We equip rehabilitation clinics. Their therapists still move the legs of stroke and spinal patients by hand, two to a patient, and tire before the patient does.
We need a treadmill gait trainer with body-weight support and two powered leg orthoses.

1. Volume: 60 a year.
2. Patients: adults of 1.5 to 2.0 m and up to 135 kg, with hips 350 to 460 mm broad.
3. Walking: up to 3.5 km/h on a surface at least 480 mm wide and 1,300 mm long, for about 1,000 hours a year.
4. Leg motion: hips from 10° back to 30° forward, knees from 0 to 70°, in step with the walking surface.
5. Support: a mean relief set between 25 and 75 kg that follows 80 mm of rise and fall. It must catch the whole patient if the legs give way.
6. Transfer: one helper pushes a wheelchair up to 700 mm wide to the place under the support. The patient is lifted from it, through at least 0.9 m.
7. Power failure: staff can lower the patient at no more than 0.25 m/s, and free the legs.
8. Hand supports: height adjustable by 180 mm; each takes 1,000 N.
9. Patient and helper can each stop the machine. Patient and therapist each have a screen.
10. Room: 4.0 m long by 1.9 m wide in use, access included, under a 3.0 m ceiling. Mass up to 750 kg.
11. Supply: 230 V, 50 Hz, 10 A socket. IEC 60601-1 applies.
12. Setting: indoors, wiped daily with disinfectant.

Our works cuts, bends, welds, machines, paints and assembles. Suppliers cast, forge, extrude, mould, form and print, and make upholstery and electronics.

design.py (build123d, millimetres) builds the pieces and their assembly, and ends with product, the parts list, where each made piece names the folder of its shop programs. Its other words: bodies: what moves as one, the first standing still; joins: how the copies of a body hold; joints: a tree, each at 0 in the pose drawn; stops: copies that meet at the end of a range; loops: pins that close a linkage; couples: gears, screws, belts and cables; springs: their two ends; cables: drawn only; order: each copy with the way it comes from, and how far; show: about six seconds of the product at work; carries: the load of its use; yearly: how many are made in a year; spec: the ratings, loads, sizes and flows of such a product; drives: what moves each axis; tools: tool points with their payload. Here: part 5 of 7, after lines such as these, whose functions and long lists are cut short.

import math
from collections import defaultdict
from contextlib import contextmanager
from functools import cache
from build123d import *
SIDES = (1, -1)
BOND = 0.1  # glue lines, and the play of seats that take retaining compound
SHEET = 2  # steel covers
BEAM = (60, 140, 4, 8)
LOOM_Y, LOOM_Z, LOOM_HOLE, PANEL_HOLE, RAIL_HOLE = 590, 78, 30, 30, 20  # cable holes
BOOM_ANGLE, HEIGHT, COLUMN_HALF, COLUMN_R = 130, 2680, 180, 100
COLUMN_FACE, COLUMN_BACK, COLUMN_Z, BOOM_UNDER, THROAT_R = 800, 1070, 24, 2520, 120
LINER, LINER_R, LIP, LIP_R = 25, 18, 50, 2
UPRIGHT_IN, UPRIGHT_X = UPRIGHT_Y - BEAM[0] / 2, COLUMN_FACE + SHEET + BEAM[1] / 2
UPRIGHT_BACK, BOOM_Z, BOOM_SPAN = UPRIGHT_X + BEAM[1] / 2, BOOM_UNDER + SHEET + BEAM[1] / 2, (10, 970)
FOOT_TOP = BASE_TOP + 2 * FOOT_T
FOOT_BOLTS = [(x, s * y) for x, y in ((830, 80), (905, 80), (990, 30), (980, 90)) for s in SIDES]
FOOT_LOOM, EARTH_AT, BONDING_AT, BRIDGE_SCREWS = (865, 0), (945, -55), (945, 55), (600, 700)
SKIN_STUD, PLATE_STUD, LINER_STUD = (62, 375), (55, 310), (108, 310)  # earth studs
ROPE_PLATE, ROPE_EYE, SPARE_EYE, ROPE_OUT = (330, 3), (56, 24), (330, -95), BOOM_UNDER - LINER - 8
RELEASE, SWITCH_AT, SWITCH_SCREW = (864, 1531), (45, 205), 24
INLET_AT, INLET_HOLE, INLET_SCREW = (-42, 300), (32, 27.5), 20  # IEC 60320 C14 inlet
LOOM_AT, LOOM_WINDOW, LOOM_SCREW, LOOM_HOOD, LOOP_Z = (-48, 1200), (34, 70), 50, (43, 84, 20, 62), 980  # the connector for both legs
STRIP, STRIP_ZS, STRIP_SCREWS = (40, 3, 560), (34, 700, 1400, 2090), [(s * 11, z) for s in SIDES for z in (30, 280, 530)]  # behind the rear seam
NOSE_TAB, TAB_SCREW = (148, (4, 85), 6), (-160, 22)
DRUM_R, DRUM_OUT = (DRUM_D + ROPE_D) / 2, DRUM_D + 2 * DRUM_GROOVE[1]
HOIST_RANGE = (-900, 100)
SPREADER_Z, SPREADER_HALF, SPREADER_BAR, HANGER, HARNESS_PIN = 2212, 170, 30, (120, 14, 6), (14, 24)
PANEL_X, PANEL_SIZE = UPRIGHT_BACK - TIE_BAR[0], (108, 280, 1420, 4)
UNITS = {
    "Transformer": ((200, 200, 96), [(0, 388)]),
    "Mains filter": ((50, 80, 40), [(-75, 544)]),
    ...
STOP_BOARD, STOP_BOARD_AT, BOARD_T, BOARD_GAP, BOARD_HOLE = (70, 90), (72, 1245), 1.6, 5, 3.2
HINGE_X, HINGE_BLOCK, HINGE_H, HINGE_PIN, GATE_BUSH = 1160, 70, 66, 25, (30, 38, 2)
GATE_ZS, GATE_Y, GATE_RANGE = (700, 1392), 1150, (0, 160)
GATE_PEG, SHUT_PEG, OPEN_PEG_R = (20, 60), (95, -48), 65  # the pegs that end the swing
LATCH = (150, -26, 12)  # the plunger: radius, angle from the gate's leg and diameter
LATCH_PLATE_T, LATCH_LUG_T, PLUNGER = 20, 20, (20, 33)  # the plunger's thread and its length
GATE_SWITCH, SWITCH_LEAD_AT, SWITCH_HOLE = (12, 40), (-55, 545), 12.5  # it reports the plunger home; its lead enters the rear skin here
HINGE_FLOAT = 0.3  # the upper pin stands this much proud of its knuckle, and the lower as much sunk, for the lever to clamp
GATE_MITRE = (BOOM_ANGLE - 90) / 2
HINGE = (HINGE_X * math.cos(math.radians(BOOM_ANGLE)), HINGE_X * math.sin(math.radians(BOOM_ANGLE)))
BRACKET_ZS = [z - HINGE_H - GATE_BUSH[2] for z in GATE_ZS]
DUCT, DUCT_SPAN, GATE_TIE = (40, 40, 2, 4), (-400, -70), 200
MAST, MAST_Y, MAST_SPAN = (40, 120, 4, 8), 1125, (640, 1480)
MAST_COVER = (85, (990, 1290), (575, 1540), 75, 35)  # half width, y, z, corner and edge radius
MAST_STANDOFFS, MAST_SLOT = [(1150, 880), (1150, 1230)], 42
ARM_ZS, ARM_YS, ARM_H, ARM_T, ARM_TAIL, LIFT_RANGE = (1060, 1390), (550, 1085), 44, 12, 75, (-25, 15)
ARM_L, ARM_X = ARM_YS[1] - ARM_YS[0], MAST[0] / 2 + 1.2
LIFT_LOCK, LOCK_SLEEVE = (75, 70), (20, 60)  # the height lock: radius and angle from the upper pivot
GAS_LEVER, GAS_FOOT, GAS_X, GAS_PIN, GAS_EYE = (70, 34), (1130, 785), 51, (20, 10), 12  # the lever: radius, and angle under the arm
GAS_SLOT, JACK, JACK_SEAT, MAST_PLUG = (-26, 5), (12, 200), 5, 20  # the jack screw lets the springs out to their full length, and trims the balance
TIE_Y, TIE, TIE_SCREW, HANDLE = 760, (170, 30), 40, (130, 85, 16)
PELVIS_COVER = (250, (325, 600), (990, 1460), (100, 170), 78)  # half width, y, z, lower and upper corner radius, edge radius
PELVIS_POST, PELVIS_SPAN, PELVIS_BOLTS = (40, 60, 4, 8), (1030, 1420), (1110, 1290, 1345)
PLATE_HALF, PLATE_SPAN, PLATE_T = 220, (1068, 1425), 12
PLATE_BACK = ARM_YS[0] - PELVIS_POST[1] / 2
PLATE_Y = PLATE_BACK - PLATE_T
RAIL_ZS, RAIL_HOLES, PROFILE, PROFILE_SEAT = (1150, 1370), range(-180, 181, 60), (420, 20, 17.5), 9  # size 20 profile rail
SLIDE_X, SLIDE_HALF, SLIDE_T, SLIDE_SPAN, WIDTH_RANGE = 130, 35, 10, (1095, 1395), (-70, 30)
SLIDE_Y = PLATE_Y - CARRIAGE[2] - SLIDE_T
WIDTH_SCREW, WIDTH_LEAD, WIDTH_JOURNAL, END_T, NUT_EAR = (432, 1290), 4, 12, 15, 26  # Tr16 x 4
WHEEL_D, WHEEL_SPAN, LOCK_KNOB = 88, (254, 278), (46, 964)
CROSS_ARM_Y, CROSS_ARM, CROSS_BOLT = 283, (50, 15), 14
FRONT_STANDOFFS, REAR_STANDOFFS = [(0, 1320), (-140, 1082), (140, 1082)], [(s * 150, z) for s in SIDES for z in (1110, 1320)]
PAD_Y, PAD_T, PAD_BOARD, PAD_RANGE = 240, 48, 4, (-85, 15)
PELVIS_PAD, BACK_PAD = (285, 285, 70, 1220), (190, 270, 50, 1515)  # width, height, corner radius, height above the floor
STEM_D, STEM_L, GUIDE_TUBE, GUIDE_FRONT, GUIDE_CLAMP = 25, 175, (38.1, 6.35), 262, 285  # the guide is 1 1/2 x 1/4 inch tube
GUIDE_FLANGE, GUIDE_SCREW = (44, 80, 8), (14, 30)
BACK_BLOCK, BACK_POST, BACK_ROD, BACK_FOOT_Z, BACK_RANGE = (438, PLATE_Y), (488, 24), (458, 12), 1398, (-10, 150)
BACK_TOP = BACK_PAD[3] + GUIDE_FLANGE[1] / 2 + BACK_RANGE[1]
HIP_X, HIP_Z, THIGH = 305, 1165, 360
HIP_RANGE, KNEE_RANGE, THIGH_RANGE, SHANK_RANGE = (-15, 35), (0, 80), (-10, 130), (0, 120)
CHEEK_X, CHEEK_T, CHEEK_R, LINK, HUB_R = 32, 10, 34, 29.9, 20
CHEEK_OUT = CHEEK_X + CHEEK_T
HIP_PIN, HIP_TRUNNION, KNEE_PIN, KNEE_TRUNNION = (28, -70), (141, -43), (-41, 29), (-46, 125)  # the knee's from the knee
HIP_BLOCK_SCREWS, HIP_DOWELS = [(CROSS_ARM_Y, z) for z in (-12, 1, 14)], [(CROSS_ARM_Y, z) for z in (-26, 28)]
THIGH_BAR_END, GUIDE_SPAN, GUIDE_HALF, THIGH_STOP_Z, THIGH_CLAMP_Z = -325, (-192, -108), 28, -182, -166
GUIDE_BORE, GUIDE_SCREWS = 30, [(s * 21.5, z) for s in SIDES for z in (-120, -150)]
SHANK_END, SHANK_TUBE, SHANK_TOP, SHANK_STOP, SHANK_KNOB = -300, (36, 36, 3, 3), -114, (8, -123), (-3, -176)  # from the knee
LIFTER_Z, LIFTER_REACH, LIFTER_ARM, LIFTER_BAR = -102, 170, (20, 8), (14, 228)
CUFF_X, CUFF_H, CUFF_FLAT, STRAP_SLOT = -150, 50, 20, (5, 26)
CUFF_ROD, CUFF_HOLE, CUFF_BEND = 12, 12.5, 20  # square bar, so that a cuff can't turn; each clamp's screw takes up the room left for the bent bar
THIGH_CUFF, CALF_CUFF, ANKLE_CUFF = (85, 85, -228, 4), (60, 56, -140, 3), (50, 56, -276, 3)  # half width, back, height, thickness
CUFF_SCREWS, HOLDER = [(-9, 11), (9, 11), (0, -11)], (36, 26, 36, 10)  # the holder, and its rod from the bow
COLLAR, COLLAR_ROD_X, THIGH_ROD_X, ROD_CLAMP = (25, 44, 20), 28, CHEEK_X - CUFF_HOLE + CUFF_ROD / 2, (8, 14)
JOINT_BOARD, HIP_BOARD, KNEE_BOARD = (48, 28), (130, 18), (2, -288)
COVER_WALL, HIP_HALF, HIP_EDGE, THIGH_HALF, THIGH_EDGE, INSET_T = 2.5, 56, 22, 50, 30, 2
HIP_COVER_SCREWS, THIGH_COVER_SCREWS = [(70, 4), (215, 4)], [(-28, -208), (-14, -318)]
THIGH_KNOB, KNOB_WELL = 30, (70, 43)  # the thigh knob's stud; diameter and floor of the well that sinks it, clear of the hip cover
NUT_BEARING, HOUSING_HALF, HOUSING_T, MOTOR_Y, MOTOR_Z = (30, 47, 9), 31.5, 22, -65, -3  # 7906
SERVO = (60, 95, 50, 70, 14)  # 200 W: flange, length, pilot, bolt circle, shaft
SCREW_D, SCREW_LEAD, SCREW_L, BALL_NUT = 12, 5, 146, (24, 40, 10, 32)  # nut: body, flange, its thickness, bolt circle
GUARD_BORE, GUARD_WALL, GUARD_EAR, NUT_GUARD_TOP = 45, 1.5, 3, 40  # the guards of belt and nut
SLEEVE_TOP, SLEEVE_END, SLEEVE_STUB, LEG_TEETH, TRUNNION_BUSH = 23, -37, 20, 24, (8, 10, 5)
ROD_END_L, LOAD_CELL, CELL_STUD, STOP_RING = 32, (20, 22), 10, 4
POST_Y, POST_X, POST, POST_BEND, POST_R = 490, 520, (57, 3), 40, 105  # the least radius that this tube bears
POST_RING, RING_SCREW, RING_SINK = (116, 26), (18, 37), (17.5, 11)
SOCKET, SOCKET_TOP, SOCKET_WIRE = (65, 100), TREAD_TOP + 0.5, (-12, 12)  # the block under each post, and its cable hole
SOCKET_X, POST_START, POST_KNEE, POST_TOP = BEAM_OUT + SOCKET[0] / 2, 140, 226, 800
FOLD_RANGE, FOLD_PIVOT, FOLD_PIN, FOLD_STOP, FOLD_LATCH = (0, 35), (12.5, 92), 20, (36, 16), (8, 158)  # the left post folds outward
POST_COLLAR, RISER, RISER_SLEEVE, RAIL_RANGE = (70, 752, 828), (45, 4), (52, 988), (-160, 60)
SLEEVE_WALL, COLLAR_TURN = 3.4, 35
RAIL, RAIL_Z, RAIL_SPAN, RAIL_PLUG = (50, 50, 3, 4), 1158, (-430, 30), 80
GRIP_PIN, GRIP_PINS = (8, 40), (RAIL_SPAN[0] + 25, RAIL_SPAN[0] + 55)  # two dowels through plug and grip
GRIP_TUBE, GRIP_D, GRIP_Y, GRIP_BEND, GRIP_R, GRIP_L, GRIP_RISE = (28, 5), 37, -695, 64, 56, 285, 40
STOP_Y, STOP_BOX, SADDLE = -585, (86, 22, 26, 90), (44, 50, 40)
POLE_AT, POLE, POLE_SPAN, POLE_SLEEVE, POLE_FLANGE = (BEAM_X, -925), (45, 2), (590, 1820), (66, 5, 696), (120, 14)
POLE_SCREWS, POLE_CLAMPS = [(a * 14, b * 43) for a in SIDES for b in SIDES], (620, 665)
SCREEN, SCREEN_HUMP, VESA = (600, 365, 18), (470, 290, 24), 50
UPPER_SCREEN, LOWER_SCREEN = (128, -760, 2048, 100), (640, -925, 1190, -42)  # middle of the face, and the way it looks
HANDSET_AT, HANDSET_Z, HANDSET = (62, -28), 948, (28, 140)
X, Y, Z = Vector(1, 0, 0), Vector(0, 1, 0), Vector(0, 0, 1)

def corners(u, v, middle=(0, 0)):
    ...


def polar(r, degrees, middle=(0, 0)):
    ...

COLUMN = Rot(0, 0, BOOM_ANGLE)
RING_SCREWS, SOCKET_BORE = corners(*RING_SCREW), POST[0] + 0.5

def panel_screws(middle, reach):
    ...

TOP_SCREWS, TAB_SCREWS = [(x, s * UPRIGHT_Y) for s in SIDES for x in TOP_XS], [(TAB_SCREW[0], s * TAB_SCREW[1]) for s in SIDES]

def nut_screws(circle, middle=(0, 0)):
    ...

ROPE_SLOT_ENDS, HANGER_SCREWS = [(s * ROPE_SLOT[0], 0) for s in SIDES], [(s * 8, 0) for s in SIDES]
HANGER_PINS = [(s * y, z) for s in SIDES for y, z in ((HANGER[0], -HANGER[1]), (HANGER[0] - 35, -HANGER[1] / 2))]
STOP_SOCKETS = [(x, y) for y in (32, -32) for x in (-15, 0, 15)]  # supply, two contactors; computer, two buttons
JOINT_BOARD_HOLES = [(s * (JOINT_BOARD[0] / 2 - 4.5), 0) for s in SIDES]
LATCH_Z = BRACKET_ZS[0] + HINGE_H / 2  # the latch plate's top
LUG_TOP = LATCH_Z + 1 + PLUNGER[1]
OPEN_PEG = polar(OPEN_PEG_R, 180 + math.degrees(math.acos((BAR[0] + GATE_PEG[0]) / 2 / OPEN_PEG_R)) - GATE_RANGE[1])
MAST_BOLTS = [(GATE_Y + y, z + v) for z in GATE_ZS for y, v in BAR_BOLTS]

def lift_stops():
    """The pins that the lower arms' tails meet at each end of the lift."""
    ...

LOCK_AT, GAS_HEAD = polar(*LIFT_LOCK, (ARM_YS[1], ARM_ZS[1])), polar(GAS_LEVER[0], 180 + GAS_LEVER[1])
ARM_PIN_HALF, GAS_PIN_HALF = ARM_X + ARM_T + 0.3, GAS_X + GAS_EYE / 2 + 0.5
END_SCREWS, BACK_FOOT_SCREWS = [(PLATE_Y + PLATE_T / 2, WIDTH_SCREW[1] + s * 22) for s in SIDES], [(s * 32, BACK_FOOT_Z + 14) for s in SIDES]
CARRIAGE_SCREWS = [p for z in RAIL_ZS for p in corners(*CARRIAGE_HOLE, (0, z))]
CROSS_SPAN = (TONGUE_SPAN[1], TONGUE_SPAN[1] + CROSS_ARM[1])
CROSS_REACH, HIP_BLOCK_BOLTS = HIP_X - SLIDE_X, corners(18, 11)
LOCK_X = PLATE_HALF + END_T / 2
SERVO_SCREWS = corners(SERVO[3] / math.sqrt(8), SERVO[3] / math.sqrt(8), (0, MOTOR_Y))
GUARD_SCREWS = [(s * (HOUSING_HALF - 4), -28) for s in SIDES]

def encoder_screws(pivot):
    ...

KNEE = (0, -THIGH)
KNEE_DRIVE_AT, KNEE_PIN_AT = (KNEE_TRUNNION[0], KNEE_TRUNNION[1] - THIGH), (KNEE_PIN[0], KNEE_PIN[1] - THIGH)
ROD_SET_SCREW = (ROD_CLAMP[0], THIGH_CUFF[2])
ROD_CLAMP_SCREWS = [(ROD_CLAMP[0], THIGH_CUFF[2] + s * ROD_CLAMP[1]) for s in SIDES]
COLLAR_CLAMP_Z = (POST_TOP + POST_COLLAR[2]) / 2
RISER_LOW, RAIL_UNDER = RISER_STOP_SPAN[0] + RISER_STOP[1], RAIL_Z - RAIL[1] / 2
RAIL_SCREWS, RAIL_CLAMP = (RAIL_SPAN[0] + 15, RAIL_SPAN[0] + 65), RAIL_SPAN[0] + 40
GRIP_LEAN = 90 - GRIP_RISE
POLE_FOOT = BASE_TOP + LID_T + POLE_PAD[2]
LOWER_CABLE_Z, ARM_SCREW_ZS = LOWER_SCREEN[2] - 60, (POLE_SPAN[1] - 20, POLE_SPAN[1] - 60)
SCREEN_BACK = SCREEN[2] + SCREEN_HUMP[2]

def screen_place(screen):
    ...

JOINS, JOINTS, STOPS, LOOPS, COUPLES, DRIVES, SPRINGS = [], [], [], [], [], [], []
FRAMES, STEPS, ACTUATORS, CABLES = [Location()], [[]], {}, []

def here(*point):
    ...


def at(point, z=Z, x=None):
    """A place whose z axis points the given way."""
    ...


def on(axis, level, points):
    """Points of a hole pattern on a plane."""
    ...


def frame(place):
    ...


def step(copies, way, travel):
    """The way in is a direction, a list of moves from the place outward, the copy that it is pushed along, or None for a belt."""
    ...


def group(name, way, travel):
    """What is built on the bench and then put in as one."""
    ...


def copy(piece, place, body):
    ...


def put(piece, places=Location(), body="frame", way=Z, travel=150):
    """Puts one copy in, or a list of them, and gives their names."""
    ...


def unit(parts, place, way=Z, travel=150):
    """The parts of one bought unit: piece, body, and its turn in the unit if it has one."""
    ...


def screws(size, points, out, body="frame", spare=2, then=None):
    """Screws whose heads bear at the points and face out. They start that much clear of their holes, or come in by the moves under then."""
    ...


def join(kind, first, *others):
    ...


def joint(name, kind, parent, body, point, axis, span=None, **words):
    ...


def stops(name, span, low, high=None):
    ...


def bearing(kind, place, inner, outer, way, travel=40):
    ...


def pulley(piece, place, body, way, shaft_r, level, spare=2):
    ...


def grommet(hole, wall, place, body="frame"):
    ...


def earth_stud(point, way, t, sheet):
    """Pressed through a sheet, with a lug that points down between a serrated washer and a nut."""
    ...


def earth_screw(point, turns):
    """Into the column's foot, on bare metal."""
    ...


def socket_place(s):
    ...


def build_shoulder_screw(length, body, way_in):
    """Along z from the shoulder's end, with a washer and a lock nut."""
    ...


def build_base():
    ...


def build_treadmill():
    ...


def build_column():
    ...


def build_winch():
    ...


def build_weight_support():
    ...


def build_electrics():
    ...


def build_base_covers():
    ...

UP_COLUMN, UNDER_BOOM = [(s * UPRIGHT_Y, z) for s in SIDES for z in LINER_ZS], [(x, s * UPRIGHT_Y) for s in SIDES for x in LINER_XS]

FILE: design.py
def build_skins():
    front = [(["Main switch"], SWITCH_AT, SWITCH_SCREW, 6, "M3x10")]
    rear = [(["Mains inlet"], INLET_AT, INLET_SCREW, 3, "M3x8"), (["Loom socket", "Loom plug"], LOOM_AT, LOOM_SCREW, 3, "M3x8")]
    for s, half, fittings in zip(SIDES, ("Front skin", "Rear skin"), (front, rear)):
        seam = on("X", COLUMN_BACK, [(y, start + z) for start in STRIP_ZS for y, z in STRIP_SCREWS if s * y > 0])
        with group(half.lower(), s * Y, 250):
            sheet = put(half)
            join("weld", put("Nose tab", Pos(0, 0, HEIGHT - SHEET - NOSE_TAB[2] / 2) * Rot(90 - 90 * s, 0, 0), travel=20), sheet)
            nuts = [p for _, middle, reach, *_ in fittings for p in on("X", COLUMN_BACK - SHEET, panel_screws(middle, reach))]
            join("press", put("Clinch nut M3", [at(p, -X) for p in nuts], way=-X, travel=5), sheet)
            earth_stud((COLUMN_BACK, s * SKIN_STUD[0], SKIN_STUD[1]), -X, SHEET, sheet)
            if s > 0:
                put("Seam strip", [Pos(COLUMN_BACK - SHEET, 0, z) for z in STRIP_ZS], way=-X, travel=20)
                screws("Cover screw M4x8", seam, X)
            else:
                put("Cable gland", at((COLUMN_BACK, *SWITCH_LEAD_AT), X), way=X, travel=12)
                put("Thin nut M12x1.5", at((COLUMN_BACK - SHEET, *SWITCH_LEAD_AT), -X), way=-X, travel=12)
        if s < 0:
            screws("Cover screw M4x8", seam, X)
        for parts, middle, reach, t, size in fittings:
            unit([(piece, "frame") for piece in parts], at((COLUMN_BACK, *middle), X), X, 50)
            screws(f"Button screw {size}", on("X", COLUMN_BACK + t, panel_screws(middle, reach)), X)
    put("Release knob", at((RELEASE[0], COLUMN_HALF, RELEASE[1]), Y), way=Y, travel=75)
    put("Thin nut M10x1", at((RELEASE[0], UPRIGHT_IN, RELEASE[1]), -Y), way=[-10 * Y, -150 * X])
    put("Standoff M4x23", [at(p, -X) for p in on("X", COLUMN_FACE, UP_COLUMN)], way=-X, travel=12)
    put("Standoff M4x22", [at(p, -Z) for p in on("Z", BOOM_UNDER, UNDER_BOOM)], way=-Z, travel=12)
    put("Standoff M4x16", [at(p) for p in on("Z", BOOM_Z + BEAM[1] / 2, TOP_SCREWS)], travel=12)
    put("Column top")
    screws("Cover screw M4x8", on("Z", HEIGHT, TOP_SCREWS + TAB_SCREWS), Z)


def build_liners():
    with group("column liner", [-60 * X, 1200 * Y], 0):
        earth_stud((COLUMN_FACE - LINER, *LINER_STUD), X, SHEET, put("Column liner"))
    screws("Cover screw M4x8", on("X", COLUMN_FACE - LINER, UP_COLUMN), -X)
    under = BOOM_UNDER - LINER - BOND
    with group("boom liner", -X, 60):
        liner = put("Boom liner")
        join("glue", liner, put("Throat liner", way=X), plate := put("Rope plate", Pos(0, 0, under), way=-Z))
        join("glue", put("Rope eye", Pos(0, 0, under - ROPE_PLATE[1]), way=-Z), plate)
        join("glue", put("Rope eye", Pos(*SPARE_EYE, under), way=-Z), liner)
    screws("Cover screw M4x8", on("Z", under, UNDER_BOOM), -Z, spare=20)


def build_spreader(winch, drum):
    """The rope comes spliced and proof-loaded. Its plain tail is reeved from here, through the boom's eye and under the keepers, to the drum.
    The harness, which is cloth, is clipped round the hangers' pins; it, the cuffs' straps and the foot lifters are left off"""
    t, gap = HANGER[2], HARNESS_PIN[1]
    with frame(Pos(0, 0, SPREADER_Z)), group("spreader", -Z, 100):
        put("Spreader bar", body="spreader")
        for s in SIDES:
            with frame(Rot(0, 0, 90 - 90 * s) * Pos(SPREADER_HALF, 0)):
                put("Hanger", body="spreader", way=X)
                put("Hanger block", Pos(t, 0), "spreader", X)
                put("Harness pin", [at(p, X) for p in on("X", t, HANGER_PINS)], "spreader", X, 20)
                put("Hanger", Pos(t + gap, 0), "spreader", X)
                screws("Cap screw M6x55", on("X", 2 * t + gap, HANGER_SCREWS), X, "spreader")
                screws("Button screw M8x50", on("X", 2 * t + gap, HANGER_PINS), X, "spreader")
                put("Nylon nut M8", [at(p, -X) for p in on("X", 0, HANGER_PINS)], "spreader", -X, 16)
        eye = put("Rope end", body="spreader", travel=40)
        with frame(at((0, SPREADER_BAR / 2, 0), -Y)):
            join("linked", eye, build_shoulder_screw(SPREADER_BAR, "spreader", 50))
    joint("hoist", "cord", "frame", "spreader", (0, 0, ROPE_OUT), Z, [-v for v in HOIST_RANGE[::-1]])
    COUPLES.append({"follows": "hoist", "drive": "drum", "ratio": math.radians(DRUM_R), "drum": drum})
    DRIVES.append({"joint": "drum", "by": winch, "rated": 100, "peak": 300, "speed": 180, "brake": True})  # 1.27 N m x 100 x 0.8


GATE_PLACE = Pos(*HINGE) * Rot(0, 0, 2 * GATE_MITRE)


def build_gate():
    with frame(COLUMN * Pos(HINGE_X, 0)):
        for k, (pin, z) in enumerate(zip(("Hinge pin", "Upper hinge pin"), BRACKET_ZS), 1):
            join("press", put(pin, Pos(0, 0, z + HINGE_H / 2), travel=70), f"Hinge block-{k}")
    with group("gate", Z, 80):
        bars = put("Gate bar", [Pos(0, GATE_Y, z) for z in GATE_ZS], "gate")
        for bar, z in zip(bars, GATE_ZS):
            join("weld", put("Bar plug", Pos(-MAST[0] / 2, GATE_Y, z), "gate", X), bar)
        join("weld", put("Cable duct", body="gate", way=-Z), bars[1])
        with frame(GATE_PLACE):
            legs = put("Gate leg", [Pos(0, 0, z) for z in GATE_ZS], "gate", -X)
            join("weld", legs, put("Gate tie", Pos(GATE_TIE, 0), "gate", Y))
            knuckles = put("Knuckle", [Pos(0, 0, z) * Rot(0, 0, 90) for z in GATE_ZS], "gate", -X)
            pegs = []
            for piece, way, place, root in (("Latch lug", -Y, SHUT_PEG, legs[0]), ("Stop lug", Y, OPEN_PEG, knuckles[0])):
                join("weld", lug := put(piece, body="gate", way=way), root)
                pegs.append(put("Dowel {}x{}".format(*GATE_PEG), Pos(*place, LUG_TOP - GATE_PEG[1]), "gate", -Z, 25))
                join("press", pegs[-1], lug)
        for z, bar, leg, knuckle in zip(GATE_ZS, bars, legs, knuckles):
            join("weld", leg, bar, knuckle)
            join("press", put("Gate bush", Pos(*HINGE, z - HINGE_H / 2), "gate", -Z, 70), knuckle)
    with frame(GATE_PLACE * Pos(*polar(*LATCH[:2]), LUG_TOP)):
        put("Gate switch", at((0, 0, LATCH_Z - LATCH_PLATE_T - LUG_TOP), -Z), way=-Z, travel=15)
        _, latch = unit([("Plunger body", "gate"), ("Plunger pin", "latch")], Location(), travel=50)
        joint("latch", "slide", "gate", "latch", (0, 0, 0), Z, (0, LATCH[2]))
    put("Large washer M10", [Pos(*HINGE, z + HINGE_H / 2 + up) for z, up in zip(GATE_ZS, (0, HINGE_FLOAT))], travel=10)
    # The plunger holds the gate shut; the lever clamps the lower hinge, which takes out the play and holds the gate open
    put("Gate lever", at((*HINGE, GATE_ZS[0] + HINGE_H / 2 + 3), Z, Y), travel=25)
    screws("Button screw M10x20", [(*HINGE, GATE_ZS[1] + HINGE_H / 2 + HINGE_FLOAT + 3)], Z)
    joint("gate", "hinge", "frame", "gate", (*HINGE, GATE_ZS[0]), Z, GATE_RANGE, holds_by=[latch, "Latch plate-1"],
            after={"post latch": LATCH[2], "left post": FOLD_RANGE[1], "latch": LATCH[2]})
    stops("gate", GATE_RANGE, [pegs[0], "Latch plate-1"], [pegs[1], "Hinge bracket-1"])
    with group("mast", X, 120):
        build_parallelogram()
        build_mast_cover(-1, "Right mast cover")
    screws("Cap screw M10x25", on("X", MAST[2] - MAST[0] / 2, MAST_BOLTS), X, "gate", 100)
    build_mast_cover(1, "Left mast cover")
    with frame(at((ARM_X + ARM_T, *LOCK_AT), X, Y)):
        put("Lock sleeve", body="gate", travel=70)
        put("Lift lever", Pos(0, 0, LOCK_SLEEVE[1]), "gate", travel=95)


def build_mast_cover(s, cover):
    put("Standoff M4x62", [at(p, s * X) for p in on("X", s * MAST[0] / 2, MAST_STANDOFFS)], "gate", s * X, 12)
    put(cover, body="gate", way=s * X, travel=100)
    screws("Cover screw M4x8", on("X", s * MAST_COVER[0], MAST_STANDOFFS), s * X, "gate")


def build_parallelogram():
    rear, front = ARM_YS[1], ARM_YS[0]
    mast = put("Mast", body="gate")
    boss = put("Lock boss", at((ARM_X - BOND, *LOCK_AT), X), "gate", X, 30)
    join("weld", [boss, put("Mast plug", Pos(0, 0, MAST_SPAN[0]), "gate", -Z, 30)], mast)
    pins = {z: put("Arm pin", at((0, rear, z), X), "gate", X, 80) for z in ARM_ZS}
    dowels = put("Dowel 12x70", [at((-35, *p), X) for p in lift_stops()], "gate", X, 80)
    join("press", [*pins.values(), *dowels], mast)
    foot, head = Vector(0, *GAS_FOOT), Vector(0, rear + GAS_HEAD[0], ARM_ZS[0] + GAS_HEAD[1])
    put("Gas foot pin", at(foot, X, -Z), "gate", X, 100)
    # The springs go on at their full length, with the arms up and the foot down in its slots; then this screw jacks the foot up
    put("Jack screw", at(foot - Z * (GAS_PIN[0] / 2 - JACK_SEAT + JACK[1]), -Z), "gate", -Z, JACK[1])
    with group("pelvis post", -Y, 100):
        post = put("Pelvis post", body="carrier")
        join("press", put("Arm pin", [at((0, front, z), X) for z in ARM_ZS], "carrier", X, 80), post)
    for s in SIDES:
        for piece, body, z in zip(("Lower arm", "Lock arm" if s > 0 else "Upper arm"), ("lower arms", "upper arms"), ARM_ZS):
            with group(f"{piece} {s:+}", s * X, 30):
                bar = put(piece, Pos(s * (ARM_X + ARM_T / 2), rear, z), body)
                join("press", put("Arm bush", [at((s * ARM_X, y, z), s * X) for y in ARM_YS], body, -s * X, 20), bar)
            for y, owner in zip(ARM_YS, ("carrier", "gate")):
                put("Large washer M8", at((s * ARM_PIN_HALF, y, z), s * X), owner, s * X, 5)
                screws("Button screw M8x16", [(s * (ARM_PIN_HALF + 2), y, z)], s * X, owner)
    for body, z in zip(("lower arms", "upper arms"), ARM_ZS):
        put("Arm tie", Pos(0, TIE_Y, z), body, travel=60)
        for s in SIDES:
            screws("Button screw M8x25", [(s * (ARM_X + ARM_T), TIE_Y + a * TIE_SCREW, z) for a in SIDES], s * X, body)
    put("Handle", Pos(0, TIE_Y, ARM_ZS[1] + TIE[1] / 2), "upper arms", travel=30)
    screws("Cap screw M8x40", [(0, TIE_Y + a * HANDLE[0] / 2, ARM_ZS[1] - TIE[1] / 2) for a in SIDES], -Z, "upper arms", 25)
    join("press", put("Gas spring pin", at(head, X), "lower arms", X, 100), "Lower arm-1", "Lower arm-2")
    for s, side in zip(SIDES, ("left", "right")):
        out, up = X * s * GAS_X, (head - foot).normalized()
        tube, rod = f"{side} gas tube", f"{side} gas rod"
        step([copy("Gas spring tube", at(head + out, -up), tube), copy("Gas spring rod", at(foot + out, up), rod)], s * X, 20)
        for p, owner in ((foot, "gate"), (head, "lower arms")):
            put("Large washer M6", at(p + X * s * GAS_PIN_HALF, s * X), owner, s * X, 5)
            screws("Button screw M6x12", [p + X * s * (GAS_PIN_HALF + 1.6)], s * X, owner)
        joint(rod, "hinge", "gate", rod, foot + out, X, (-20, 20))
        joint(tube, "slide", rod, tube, head + out, up, (-39, 40))
        LOOPS.append({"between": [tube, "lower arms"], "at": here(head + out), "axis": [1, 0, 0]})
    # The gas springs balance the carrier, so that it floats with the patient's hips, 750 to 1115 over the belt. The lever locks it for strapping in
    joint("lift", "hinge", "gate", "lower arms", (0, rear, ARM_ZS[0]), -X, LIFT_RANGE, holds_by=["Gas spring tube-1", "Gas spring rod-1"])
    stops("lift", LIFT_RANGE, ["Lower arm-1", dowels[0]], ["Lower arm-1", dowels[1]])
    joint("upper arms", "hinge", "gate", "upper arms", (0, rear, ARM_ZS[1]), -X, holds_by=[boss, "Lock arm-1"])
    joint("carrier", "hinge", "lower arms", "carrier", (0, front, ARM_ZS[0]), X)
    LOOPS.append({"between": ["upper arms", "carrier"], "at": here(0, front, ARM_ZS[1]), "axis": [1, 0, 0]})


def build_guide(piece, z, rear, body):
    with group(piece.lower(), -Y, 100):
        join("weld", put("Guide flange", Pos(0, rear, z), body), put(piece, Pos(0, 0, z), body, -Y))
    screws("Cap screw M5x16", on("Y", rear - GUIDE_FLANGE[2], corners(*GUIDE_SCREW, (0, z))), -Y, body)


def build_pad(name, z, parent):
    body = name.lower() + " pad"
    with group(body, -Y, 200):
        stem, board_ = put("Pad stem", at((0, PAD_Y, z), Y, -X), body), put(f"{name} board", Pos(0, PAD_Y, z), body, -Y)
        screws("Button screw M10x20", [(0, PAD_Y - PAD_BOARD, z)], -Y, body)
        join("glue", put(f"{name} pad", at((0, PAD_Y - PAD_BOARD, z), -Y), body, -Y), board_)
    stop = screws("Set screw M6x10", [(0, GUIDE_CLAMP, z - STEM_D / 2 - 7)], -Z, parent, then=[60 * X, 700 * Z])[0]
    knob = put("Knob M6x12", Pos(0, GUIDE_CLAMP, z + STEM_D / 2 + 12), parent, travel=14)
    joint(f"{name.lower()} depth", "slide", parent, body, (0, PAD_Y, z), Y, PAD_RANGE, holds_by=[knob, stem])
    stops(f"{name.lower()} depth", PAD_RANGE, [stem, stop])


def build_pelvis():
    y, z = WIDTH_SCREW
    with group("pelvis frame", -Y, 100):
        put("Pelvis plate", body="carrier")
        for rail_z in RAIL_ZS:
            put("Profile rail", at((0, PLATE_Y, rail_z), -Y), "carrier", -Y, 40)
            screws("Cap screw M5x20", [(x, PLATE_Y - PROFILE_SEAT, rail_z) for x in RAIL_HOLES], -Y, "carrier", 10)
            for s, side in zip(SIDES, ("left", "right")):
                put("Carriage", at((s * SLIDE_X, PLATE_Y, rail_z), -Y), f"{side} slide", s * X)
        build_guide("Pelvis guide", PELVIS_PAD[3], PLATE_Y, "carrier")
        for s, side in zip(SIDES, ("left", "right")):
            body = f"{side} slide"
            with frame(Pos(s * SLIDE_X, 0)):
                with group(body, -Y, 60):
                    plate, tongue = put("Slide plate", body=body), put("Slide tongue", body=body, way=-Y)
                    join("weld", plate, tongue)
                    join("weld", put("Slide gusset", body=body, way=-Y), plate, tongue)
                screws("Cap screw M5x16", on("Y", SLIDE_Y, CARRIAGE_SCREWS), -Y, body)
        screw = copy("Width screw", at((0, y, z), X), "width screw")
        nuts = [copy(f"{side} width nut", Pos(s * SLIDE_X, y, z), f"{side.lower()} slide") for s, side in zip(SIDES, ("Left", "Right"))]
        step([screw, *nuts], -Y, 100)
        ends = []
        for s, side in zip(SIDES, ("left", "right")):
            screws("Cap screw M6x20", [(s * SLIDE_X, SLIDE_Y - 10, z + a * NUT_EAR) for a in SIDES], -Y, f"{side} slide")
            ends.append(put("End plate", Pos(s * LOCK_X, 0), "carrier", s * X, 80))
            screws("Button screw M6x25", on("X", s * (PLATE_HALF + END_T), END_SCREWS), s * X, "carrier")
            with frame(at((0, y, z), s * X, Z)):
                put("Handwheel", body="width screw", travel=50)
                screws("Set screw M6x10", [(WIDTH_JOURNAL / 2 + 10, 0, WHEEL_SPAN[0] - 8)], X, "width screw")
        lock = put("Threaded rod M8x320", Pos(LOCK_X, y, z - WIDTH_JOURNAL / 2), "carrier", -Z, 40)
        put("Lock knob", Pos(LOCK_X, y, LOCK_KNOB[1]), "carrier", -Z, 30)
        with group("back post", -Y, 80):
            foot = put("Post foot", body="carrier")
            post, rod = put("Back post", Pos(0, BACK_POST[0]), "carrier"), put("Back rod", Pos(0, BACK_ROD[0]), "carrier")
            join("glue", [post, rod], foot)
            join("glue", sleeve := put("Back stop", Pos(0, BACK_ROD[0]), "carrier", travel=320), rod)
        screws("Cap screw M6x80", on("Y", BACK_BLOCK[0], BACK_FOOT_SCREWS), -Y, "carrier")
        for standoff, cover, points, face, way in (("M5x180", "front", FRONT_STANDOFFS, PLATE_Y, -Y), ("M5x77", "rear", REAR_STANDOFFS, PLATE_BACK, Y)):
            put(f"Standoff {standoff}", [at(p, way) for p in on("Y", face, points)], "carrier", way, 12)
            put(f"Pelvis {cover} cover", body="carrier", way=way, travel=180)
            screws("Cover screw M5x10", on("Y", PELVIS_COVER[1][way.Y > 0], points), way, "carrier")
    screws("Cap screw M10x16", [(0, PLATE_BACK + PELVIS_POST[2], v) for v in PELVIS_BOLTS], Y, "carrier", PELVIS_POST[1])
    joint("hip width", "slide", "carrier", "left slide", (SLIDE_X, PLATE_Y, z), X, WIDTH_RANGE, holds_by=[lock, screw])
    stops("hip width", WIDTH_RANGE, ["Slide plate-1", "Slide plate-2"], ["Slide plate-1", ends[0]])
    joint("right hip width", "slide", "carrier", "right slide", (-SLIDE_X, PLATE_Y, z), -X, WIDTH_RANGE)
    joint("width screw", "hinge", "carrier", "width screw", (0, y, z), X)
    COUPLES.append({"follows": "width screw", "drive": "hip width", "ratio": -360 / WIDTH_LEAD, "between": [screw, nuts[0]], "unit": True})
    COUPLES.append({"follows": "right hip width", "drive": "width screw", "ratio": -WIDTH_LEAD / 360, "between": [nuts[1], screw], "unit": True})

    z = BACK_PAD[3]
    slider = put("Back slider", Pos(0, 0, z), "back slider", travel=300)
    knob = put("Knob M6x20", at((0, BACK_POST[0] + BACK_POST[1] / 2 + 20, z), Y), "back slider", Y, 25)
    cap = put("Back cap", Pos(0, BACK_POST[0], BACK_TOP), "carrier")
    screws("Cap screw M8x25", [(0, BACK_POST[0], BACK_TOP + 10)], Z, "carrier")
    joint("back height", "slide", "carrier", "back slider", (0, BACK_POST[0], z), Z, BACK_RANGE, holds_by=[knob, post])
    stops("back height", BACK_RANGE, [slider, sleeve], [slider, cap])
    build_guide("Back guide", z, BACK_BLOCK[0], "back slider")


def actuator_place(pin, trunnion, flip):
    up = Vector(0, *trunnion) - Vector(0, *pin)
    return at((0, *trunnion), up, -X if flip else X), up.length


def gearings(pin, trunnion, angles):
    """Turns of the motor to a turn of the joint, with the link at these angles. Pin and trunnion are taken from the pivot."""
    pins, trunnion = [Vector(pin).rotate(Axis.Z, angle) for angle in angles], Vector(trunnion)
    return [2 * math.pi * abs(p.cross(trunnion).Z) / (trunnion - p).length / SCREW_LEAD for p in pins]


HIP_GEARING = gearings(HIP_PIN, HIP_TRUNNION, [-a for a in range(HIP_RANGE[0], HIP_RANGE[1] + 1)])
KNEE_GEARING = gearings(KNEE_PIN, KNEE_TRUNNION, range(KNEE_RANGE[0], KNEE_RANGE[1] + 1))


def build_actuator(name, parent, link, pin, trunnion, flip, way, gearing):
    """The screw slides through a turning nut and pushes the link's lever through a load cell."""
    place, reach = actuator_place(pin, trunnion, flip)
    case, nut, rod, rotor = (f"{name} {part}" for part in ("drive", "nut", "rod", "rotor"))
    top, shoulder = HOUSING_T / 2, ROD_END_L + LOAD_CELL[1] - reach
    with group(f"{name} actuator", way, 60), frame(place):
        ACTUATORS[name] = FRAMES[-1], shoulder
        housing = put("Actuator housing", body=case)
        first = bearing("Nut bearing", Pos(0, 0, top - NUT_BEARING[2]), nut, case, Z)
        sleeve = put("Nut sleeve", body=nut, travel=60)  # a tube backs the first inner ring through the empty seat
        second = bearing("Nut bearing", Pos(0, 0, -top), nut, case, -Z)  # pressed on both rings, with the sleeve's flange and the housing on a stepped anvil
        inner, outer = zip(first, second)
        join("press", housing, *outer, *[put("Trunnion bush", at((s * HOUSING_HALF, 0, 0), -s * X), case, s * X, 8) for s in SIDES])
        join("press", sleeve, *inner)
        driven = pulley("Sleeve pulley", at((0, 0, -top), -Z), nut, -Z, SLEEVE_STUB / 2, 4)
        put("Lock nut", Pos(0, 0, SLEEVE_END), nut, -Z, 10)
        motor = unit([("Leg motor", case), ("Leg motor shaft", rotor)], Pos(0, MOTOR_Y, MOTOR_Z), travel=40)
        screws("Cap screw M5x20", on("Z", MOTOR_Z + 7, SERVO_SCREWS), Z, case)
        put("Hex nut M5", [at(p, -Z, Y) for p in on("Z", -top, SERVO_SCREWS)], case, -Z, 10)
        driver = pulley("Leg motor pulley", at((0, MOTOR_Y, -top), -Z), rotor, -Z, SERVO[4] / 2, 4)
        belt = put("Leg belt", Pos(0, 0, -top - 14), case, None)  # it goes on with the motor's pulley
        put("Pulley guard", body=case, way=-Z, travel=30)
        screws("Button screw M3x8", on("Z", -top - GUARD_EAR, GUARD_SCREWS), -Z, case)
        screw_, ball = copy("Leg screw", Pos(0, 0, shoulder), rod), copy("Leg nut", Pos(0, 0, SLEEVE_TOP), nut)
        step([screw_, ball], Z, 160)
        screws("Cap screw M4x16", on("Z", SLEEVE_TOP + BALL_NUT[2], nut_screws(BALL_NUT[3])), Z, nut)
        put("Nut guard", body=case, travel=110)
        screws("Button screw M3x8", on("Z", top + GUARD_EAR, GUARD_SCREWS), Z, case)
        join("press", put("Stop ring", Pos(0, 0, shoulder + SCREW_L - STOP_RING), rod, Z, 10), screw_)
        put("Large washer M6", Pos(0, 0, shoulder + SCREW_L), rod, travel=5)
        screws("Button screw M6x12", [(0, 0, shoulder + SCREW_L + 1.6)], Z, rod)
        join("press", put("Stop ring", Pos(0, 0, shoulder), rod, -Z, 20), screw_)
        put("Joint load cell", Pos(0, 0, shoulder - LOAD_CELL[1]), rod, -Z, 12)
        with group(f"{name} rod end", -Z, 12):
            put("Rod end", Pos(0, 0, -reach), rod)
            put("Thin nut M8", Pos(0, 0, ROD_END_L - 4 - reach), rod, travel=16)
        joint(case, "hinge", parent, case, (0, 0, 0), X)
        joint(rod, "slide", case, rod, (0, 0, 0), -Z, (95 - reach, 162 - reach))
        joint(nut, "hinge", case, nut, (0, 0, 0), Z)
        joint(rotor, "hinge", case, rotor, (0, MOTOR_Y, 0), Z)
        LOOPS.append({"between": [rod, link], "at": here(0, 0, -reach), "axis": [1, 0, 0]})
    COUPLES.append({"follows": nut, "drive": rod, "ratio": 360 / SCREW_LEAD, "between": [ball, screw_], "unit": True})
    COUPLES.append({"follows": rotor, "drive": nut, "between": [driver, driven], "belt": belt})
    least = 0.9 * min(gearing)  # each rating holds over the whole range
    DRIVES.append({"joint": name, "by": motor, "rated": int(0.64 * least), "peak": int(1.9 * least), "speed": int(18000 / max(gearing))})


def build_pivot(link, pivot, parent, body):
    """The shaft in its link, with the encoder on one side and a spacer on the other."""
    with frame(at((0, *pivot), X)):
        join("press", put("Pivot shaft", body=body, travel=90), link)
        put("Pivot spacer", Rot(180, 0, 0), body, -Z, 40)
        step([copy("Encoder", Location(), parent), copy("Encoder hub", Pos(0, 0, LINK / 2), body)], Z, 40)


def build_cheeks(piece, name, pivot, board_at, trunnion, fixing, parent, body):
    for s in SIDES:
        with group(f"{name} cheek {s:+}", s * X, 40):
            cheek = put(piece, Pos(s * (CHEEK_X + CHEEK_T / 2), 0), parent)
            bearing("Pivot bearing", at((s * (CHEEK_X - 3), *pivot), s * X), body, parent, -s * X)
            if s < 0:
                with frame(at((-CHEEK_X, *board_at), X)):
                    put("Board spacer", [Pos(*p) for p in JOINT_BOARD_HOLES], parent)
                    put("Joint board", Pos(0, 0, BOARD_GAP), parent)
                    screws("Button screw M3x12", on("Z", BOARD_GAP + BOARD_T, JOINT_BOARD_HOLES), Z, parent)
        screws("Button screw M6x20", on("X", s * CHEEK_OUT, fixing), s * X, parent)
        put("Trunnion", at((s * CHEEK_OUT, *trunnion), s * X), parent, s * X, 20)
    screws("Button screw M3x16", on("X", CHEEK_OUT, encoder_screws(pivot)), X, parent)


def build_cuff(bow, cuff, z, s, body):
    with frame(Pos(s * CUFF_X, cuff[1], z)), group(f"{body} {bow.lower()}", -s * X, 80):
        put("Cuff holder", body=body)
        put(bow, body=body, way=-Y)
        screws("Button screw M4x10", on("Y", -cuff[3], CUFF_SCREWS), -Y, body)
    screws("Thumb screw M6x12", [(s * CUFF_X, cuff[1] + HOLDER[3] + CUFF_ROD / 2 + 12, z)], Y, body)

def build_leg(s, side):
    slide, thigh, lower, shank, foot = (f"{side} {part}" for part in ("slide", "thigh", "lower thigh", "shank", "lower shank"))
    hip, knee, flip, out = f"{side} hip", f"{side} knee", Rot(0, 90 - 90 * s, 0), s * X
    with frame(Pos(s * HIP_X, 0, HIP_Z)):
        with group(f"{side} leg", Z, 20):
            link = put("Thigh link", body=thigh)
            guide = put("Thigh guide", body=lower, way=-Z, travel=220)
            join("press", stop := put("Dowel 8x60", at((-30, 0, THIGH_STOP_Z), X), lower, X, 70), guide)
            build_pivot(link, (0, 0), slide, thigh)
            build_actuator(hip, slide, thigh, HIP_PIN, HIP_TRUNNION, True, Y, HIP_GEARING)
            join("press", put("Dowel 8x30", at((-15, *HIP_PIN), X), thigh, X, 40), link)
            join("press", put("Hip block", body=slide, way=Y), *put("Dowel 8x80", [at((-40, *p), X) for p in HIP_DOWELS], slide, X, 80))
            build_cheeks("Hip cheek", hip, (0, 0), HIP_BOARD, HIP_TRUNNION, HIP_BLOCK_SCREWS, slide, thigh)
            bar = put("Shank link", Pos(0, *KNEE), shank, -Z)
            build_pivot(bar, KNEE, lower, shank)
            build_actuator(knee, lower, shank, KNEE_PIN_AT, KNEE_DRIVE_AT, False, -Y, KNEE_GEARING)
            join("press", put("Dowel 8x30", at((-15, *KNEE_PIN_AT), X), shank, X, 40), bar)
            put("Rod clamp", Pos(0, 0, THIGH_CUFF[2]) * flip, lower, out, 30)
            build_cheeks("Thigh cheek", knee, KNEE, KNEE_BOARD, KNEE_DRIVE_AT, GUIDE_SCREWS, lower, shank)
            screws("Button screw M5x20", on("X", s * CHEEK_OUT, ROD_CLAMP_SCREWS), out, lower)
            put("Cross arm", Pos(-s * CROSS_REACH, CROSS_ARM_Y, sum(CROSS_SPAN) / 2 - HIP_Z) * flip, slide, -Z, 30)
            screws("Button screw M8x30", [(x, CROSS_ARM_Y + y, CROSS_SPAN[0] - HIP_Z) for x, y in HIP_BLOCK_BOLTS], -Z, slide)
            for a, shell in zip(SIDES, ("Thigh shell A", "Thigh shell B")):
                name = put(shell, body=lower, way=a * X, travel=60)
                screws("Button screw M4x10", on("X", a * (CHEEK_OUT + 3), THIGH_COVER_SCREWS), a * X, lower)
                if a == s:
                    join("glue", put("Thigh inset", Pos(s * (THIGH_HALF + INSET_T / 2), 0), lower, out, 10), name)
            for a, half in ((s, "outer"), (-s, "inner")):
                name = put(f"{side.title()} {half} hip cover", body=slide, way=a * X, travel=230)
                screws("Button screw M4x10", on("X", a * (CHEEK_OUT + 3), HIP_COVER_SCREWS), a * X, slide)
                join("glue", put("Hip inset", Pos(s * (HIP_HALF + INSET_T / 2), 0), slide, out, 10)
                        if a == s else put("Hip pad", at((a * HIP_HALF, 0, 0), -out), slide, -out, 10), name)
            knob = put("Knob M8x30", at((0, LINK / 2 + THIGH_KNOB, THIGH_CLAMP_Z), Y), lower, Y, 50)
            put("Thigh cuff rod", Pos(0, 0, THIGH_CUFF[2]) * flip, lower, Y, 80)
            screws("Set screw M6x12", on("X", s * (THIGH_ROD_X + CUFF_ROD / 2 + 12), [ROD_SET_SCREW]), out, lower, 12)
            build_cuff("Thigh bow", THIGH_CUFF, THIGH_CUFF[2], s, lower)

            with frame(Pos(0, *KNEE)):
                put("Lifter arm", Pos(s * (LINK + LIFTER_ARM[1]) / 2, 0, LIFTER_Z), shank, out, 20)
                screws("Button screw M5x20", [(s * (LINK / 2 + LIFTER_ARM[1]), a * 7.5, LIFTER_Z) for a in SIDES], out, shank)
                put("Lifter bar", at((s * LINK / 2, -LIFTER_REACH, LIFTER_Z), -out), shank, -out, 20)
                screws("Button screw M6x20", [(s * (LINK / 2 + LIFTER_ARM[1]), -LIFTER_REACH, LIFTER_Z)], out, shank)
                put("Large washer M6", at((s * (LINK / 2 - LIFTER_BAR[1]), -LIFTER_REACH, LIFTER_Z), -out), shank, -out, 5)
                screws("Button screw M6x12", [(s * (LINK / 2 - LIFTER_BAR[1] - 1.6), -LIFTER_REACH, LIFTER_Z)], -out, shank)
                with group(foot, -Z, 200):
                    tube = put("Shank tube", body=foot)
                    join("weld", put("Shank boss", at((s * SHANK_TUBE[0] / 2, *SHANK_KNOB), out), foot, out, 10), tube)
                    for cuff, way in ((CALF_CUFF, Z), (ANKLE_CUFF, -Z)):
                        put("Cuff collar", Pos(0, 0, cuff[2]) * flip, foot, way, 50)
                join("press", pin := put("Dowel 6x36", at((-18, *SHANK_STOP), X), foot, X, 40), tube)
                for bow, cuff, handle in (("Calf bow", CALF_CUFF, Y), ("Ankle bow", ANKLE_CUFF, -Z)):
                    z = cuff[2]
                    screws("Thumb screw M6x12", [(0, SHANK_TUBE[0] / 2 + 12, z)], Y, foot)
                    put("Shank cuff rod", Pos(0, 0, z) * flip, foot, Y, 70)
                    put("Cuff lever", at((s * (COLLAR_ROD_X + CUFF_ROD / 2 + 14), 0, z), out, handle), foot, out, 16)
                    build_cuff(bow, cuff, z, s, foot)
                clamp = put("Shank knob", at((s * (LINK / 2 + 28), *SHANK_KNOB), out), foot, out, 14)
                joint(f"{side} shank length", "slide", shank, foot, (0, 0, SHANK_TOP), -Z, SHANK_RANGE, holds_by=[clamp, bar])
                stops(f"{side} shank length", SHANK_RANGE, [pin, bar])
        screws("Cap screw M8x30", [(x - s * CROSS_REACH, CROSS_ARM_Y + y, CROSS_SPAN[1] - HIP_Z) for x, y in corners(CROSS_BOLT, CROSS_BOLT)], Z, slide)
        joint(hip, "hinge", slide, thigh, (0, 0, 0), -X, HIP_RANGE)
        joint(f"{side} thigh length", "slide", thigh, lower, (0, 0, GUIDE_SPAN[1]), -Z, THIGH_RANGE, holds_by=[knob, link])
        stops(f"{side} thigh length", THIGH_RANGE, [stop, link])
        joint(knee, "hinge", lower, shank, (0, *KNEE), X, KNEE_RANGE)


def post_of(side):
    return "left post" if side == "left" else "frame"


def build_handrail(s, side):
    post_body, rail_body = post_of(side), f"{side} rail"
    with frame(socket_place(s)):
        with group(f"{side} post", Z, 80):
            post = put("Rail post", body=post_body)
            join("weld", put("Post ring", Pos(0, 0, SOCKET_TOP), post_body, -Z), post)
            with frame(Pos(POST_X - SOCKET_X, 0)), group(f"{side} key", Z, 400):
                join("glue", put("Key plug", body=post_body), put("Rail key", body=post_body, travel=70), post)
        screws("Cap screw M10x35", on("Z", SOCKET_TOP + POST_RING[1] - RING_SINK[1], RING_SCREWS), Z, post_body, 15)
    with frame(Pos(s * POST_X, POST_Y)):
        with group(f"{side} handrail", Z, 180):
            rail = put("Rail", body=rail_body)
            join("weld", rail, sleeve := put("Riser sleeve", body=rail_body, way=-Z))
            grommet(RAIL_HOLE, RAIL[2], at((0, 0, RAIL_UNDER), -Z), rail_body)
            join("glue", riser := put("Riser", body=rail_body, way=-Z), sleeve)
            collar = put("Post collar", outward := Rot(0, 0, s * COLLAR_TURN), post_body, -Z, 170)
            join("glue", ring := put("Riser stop", body=rail_body, way=-Z, travel=80), riser)
            join("press", put("Rail cap", Pos(0, RAIL_SPAN[1], RAIL_Z), rail_body, Y, 20), rail)
            lean = Pos(0, 0, RAIL_Z) * Rot(0, -s * GRIP_LEAN, 0)
            with group(f"{side} grip", -Y, 160):
                tube = put("Grip tube" if s > 0 else "Right grip tube", lean, rail_body)
                join("glue", put("Grip", lean, rail_body, tube), tube)
                with frame(Pos(0, STOP_Y, RAIL_Z)):
                    put("Stop saddle", body=rail_body, way=Y, travel=330)
                    screws("Set screw M6x6", [(0, 0, -GRIP_TUBE[0] / 2 - 6)], -Z, rail_body)
                    put("Cable sleeve", body=rail_body, travel=15)
                    # The head's stroke, like that of the main switch and the brake's release knob, is inside the unit: they are drawn fixed
                    unit([(f"Stop button {part}", rail_body) for part in ("base", "lid", "head")], Pos(0, 0, SADDLE[2] / 2), travel=20)
                    screws("Cap screw M4x50", [(a * 17.5, 0, -SADDLE[2] / 2) for a in SIDES], -Z, rail_body)
                plug = put("Rail plug", body=rail_body, way=Y)
                join("press", put("Dowel {}x{}".format(*GRIP_PIN), [at((-GRIP_PIN[1] / 2, y, RAIL_Z), X) for y in GRIP_PINS], rail_body, X, 50), plug)
            screws("Button screw M8x10", [(0, y, RAIL_UNDER) for y in RAIL_SCREWS], -Z, rail_body)
            screws("Set screw M8x12", [(0, RAIL_CLAMP, RAIL_Z - GRIP_TUBE[0] / 2 - 12)], -Z, rail_body)
        with frame(outward):
            screws("Set screw M6x6", [(0, -POST[0] / 2 - 6, POST_COLLAR[1] + 20)], -Y, post_body)
            lever = put("Rail lever", at((0, -RISER[0] / 2 - 16, COLLAR_CLAMP_Z), -Y, -Z), post_body, -Y, 20)
        joint(f"{side} rail height", "slide", post_body, rail_body, (0, 0, POST_TOP), Z, RAIL_RANGE, holds_by=[lever, riser])
        stops(f"{side} rail height", RAIL_RANGE, [sleeve, collar], [ring, collar])


def build_pole():
    """The screen arms are drawn rigid, without their friction joints"""
    with frame(Pos(*POLE_AT)):
        put("Pole pad", Pos(0, 0, POLE_FOOT))
        with group("pole foot", Z, 50):
            join("weld", put("Pole flange", Pos(0, 0, POLE_FOOT)), put("Pole sleeve"))
        screws("Cap screw M6x25", on("Z", POLE_FOOT + POLE_FLANGE[1] - 7, POLE_SCREWS), Z)
        put("Pole bush")
        put("Pole")
        screws("Set screw M5x12", [(-POLE[0] / 2 - 12, 0, z) for z in POLE_CLAMPS], -X)
        put("Handset shelf", Pos(0, 0, HANDSET_Z), travel=900)
        screws("Set screw M5x8", [(-POLE[0] / 2 - 8, 0, HANDSET_Z)], -X)
        cup = put("Handset cup", Pos(*HANDSET_AT, HANDSET_Z + 5))
        screws("Button screw M5x16", [(*HANDSET_AT, HANDSET_Z - 5)], -Z)
        join("rests", unit([("Handset", "frame"), ("Handset button", "frame")], Pos(*HANDSET_AT, HANDSET_Z + 15), travel=40)[0], cup)
        put("Lower screen arm", travel=700)
        put("Knob M6x12", at((-POLE[0] / 2 - 12, 0, LOWER_SCREEN[2] - 18), -X), way=-X, travel=15)
        put("Upper screen arm", travel=100)
        screws("Button screw M6x12", [(0, POLE[0] / 2, z) for z in ARM_SCREW_ZS], Y)
    for screen in (UPPER_SCREEN, LOWER_SCREEN):
        with frame(screen_place(screen)):
            unit([("Screen", "frame"), ("Display", "frame")], Location(), X, 30)
            screws("Button screw M4x10", on("X", -SCREEN_BACK - 4, corners(VESA, VESA)), -X)


# Every screw, stud and lock nut on the treadmill, the weight support, the gate and the legs goes in with medium thread locker,
# but for those that are set in use: knobs, levers, thumb screws, the thigh cuffs' set screws and the jack screw.
build_base()
build_treadmill()
build_base_covers()
with frame(COLUMN):
    with group("column", Z, 250):
        build_column()
        WINCH_PARTS = build_winch()
        build_weight_support()
        build_skins()
    screws("Hex screw M16x40", on("Z", FOOT_TOP, FOOT_BOLTS), Z, then=[-400 * X])  # a spanner reaches them under the electrical plate
    earth_screw(EARTH_AT, [0])
    earth_screw(BONDING_AT, BONDING_TURNS := [0, -90, 180, 90])
    build_electrics()
    build_liners()
build_spreader(*WINCH_PARTS)
build_gate()
build_pelvis()
build_leg(1, "left")
build_leg(-1, "right")
build_pad("Pelvis", PELVIS_PAD[3], "carrier")
build_pad("Back", BACK_PAD[3], "back slider")
build_handrail(1, "left")
build_handrail(-1, "right")
build_pole()

# ---------------------------------------------------------------- cables
# Each ends in a keyed plug and is tied to the frame beside it; plugs and ties aren't drawn

SHEATH, SIGNAL, EARTH = "black rubber", "grey rubber", "green rubber"
PANEL_FACE = PANEL_X - PANEL_SIZE[3]
WIRING_X = PANEL_FACE - 94  # the wiring lies between the units and the liner
LEG_CABLE, HOIST_CABLE, BELT_CABLE = 8, 11, 10  # hybrid servo cables: power cores with screened encoder and brake pairs
PORTS = defaultdict(int)


def run(body, *points):
    return [(body, Vector(here(p))) for p in points]


def cable(d, finish, points, bend=None):
    """A cable along straight runs, with a bend at each corner."""
    ways = [(b - a).normalized() for (_, a), (_, b) in zip(points, points[1:])]
    slopes = [0] + [math.tan(math.radians(u.get_angle(v)) / 2) for u, v in zip(ways, ways[1:])] + [0]
    rooms = [(b - a).length / max(p + q, 0.01) for (_, a), (_, b), p, q in zip(points, points[1:], slopes, slopes[1:])]
    through = [(*points[0], ways[0])]
    for k, (body, corner) in enumerate(points[1:-1], 1):
        reach = slopes[k] * min(bend or 3.2 * d, rooms[k - 1], rooms[k])
        through += [(body, corner - ways[k - 1] * reach, ways[k - 1]), (body, corner + ways[k] * reach, ways[k])]
    through.append((*points[-1], ways[-1]))
    through = [b for a, b in zip([None] + through, through) if not a or (b[1] - a[1]).length > 0.2]
    CABLES.append({"d": d, "finish": finish, "through": [[body, [round(v, 2) for v in p], [round(v, 3) for v in way]] for body, p, way in through]})


def strands(points, places):
    """The lines of several cables that lie side by side, at these places about one line."""
    ways = [(b - a).normalized() for (_, a), (_, b) in zip(points, points[1:])]
    lines = []
    for place in places:
        off, line = Plane((0, 0, 0), z_dir=ways[0]).from_local_coords(place), []
        for (body, p), before, after in zip(points, ways[:1] + ways, ways + ways[-1:]):
            lean = off.dot(after) / (1 + before.dot(after))
            line.append((body, p + off - before * lean))
            off -= (before + after) * lean
        lines.append(line)
    return lines


def port(name, copy_=0):
    """From the next free socket of a unit out to the wiring."""
    PORTS[name, copy_] += 1
    count = PORTS[name, copy_]
    with frame(COLUMN):
        if name == "Stop board":
            y, z = STOP_BOARD_AT[0] - STOP_SOCKETS[count - 1][0], STOP_BOARD_AT[1] + STOP_SOCKETS[count - 1][1]
            return run("frame", (PANEL_FACE - BOARD_GAP - BOARD_T, y, z), (WIRING_X, y, z))
        (_, _, depth), places = UNITS[name]
        y, z = places[copy_]
        if name == "Transformer":
            x, y = PANEL_FACE - depth + 4, y + 5 * (count - 2)
            return run("frame", (x, y, z + 8), (x, y, z + 40), (WIRING_X, y, z + 85))
        return run("frame", (PANEL_FACE - depth, y, z + 11 - 7 * count), (WIRING_X, y, z + 11 - 7 * count))


def motor_port(name, copy_=0, way=1):
    """From a drive's angled plug, up or down the column, out to the wiring."""
    (_, height, depth), places = UNITS[name]
    x, (y, z) = PANEL_FACE - depth + 2, places[copy_]
    z += 8 if way > 0 else 6 - height / 2
    with frame(COLUMN):
        return run("frame", (x, y, z), (x, y, z + way * 15), (WIRING_X, y, z + way * 50), (WIRING_X, y, z + way * 75))


def wire(d, finish, a, b):
    cable(d, finish, port(*a) + port(*b)[::-1])
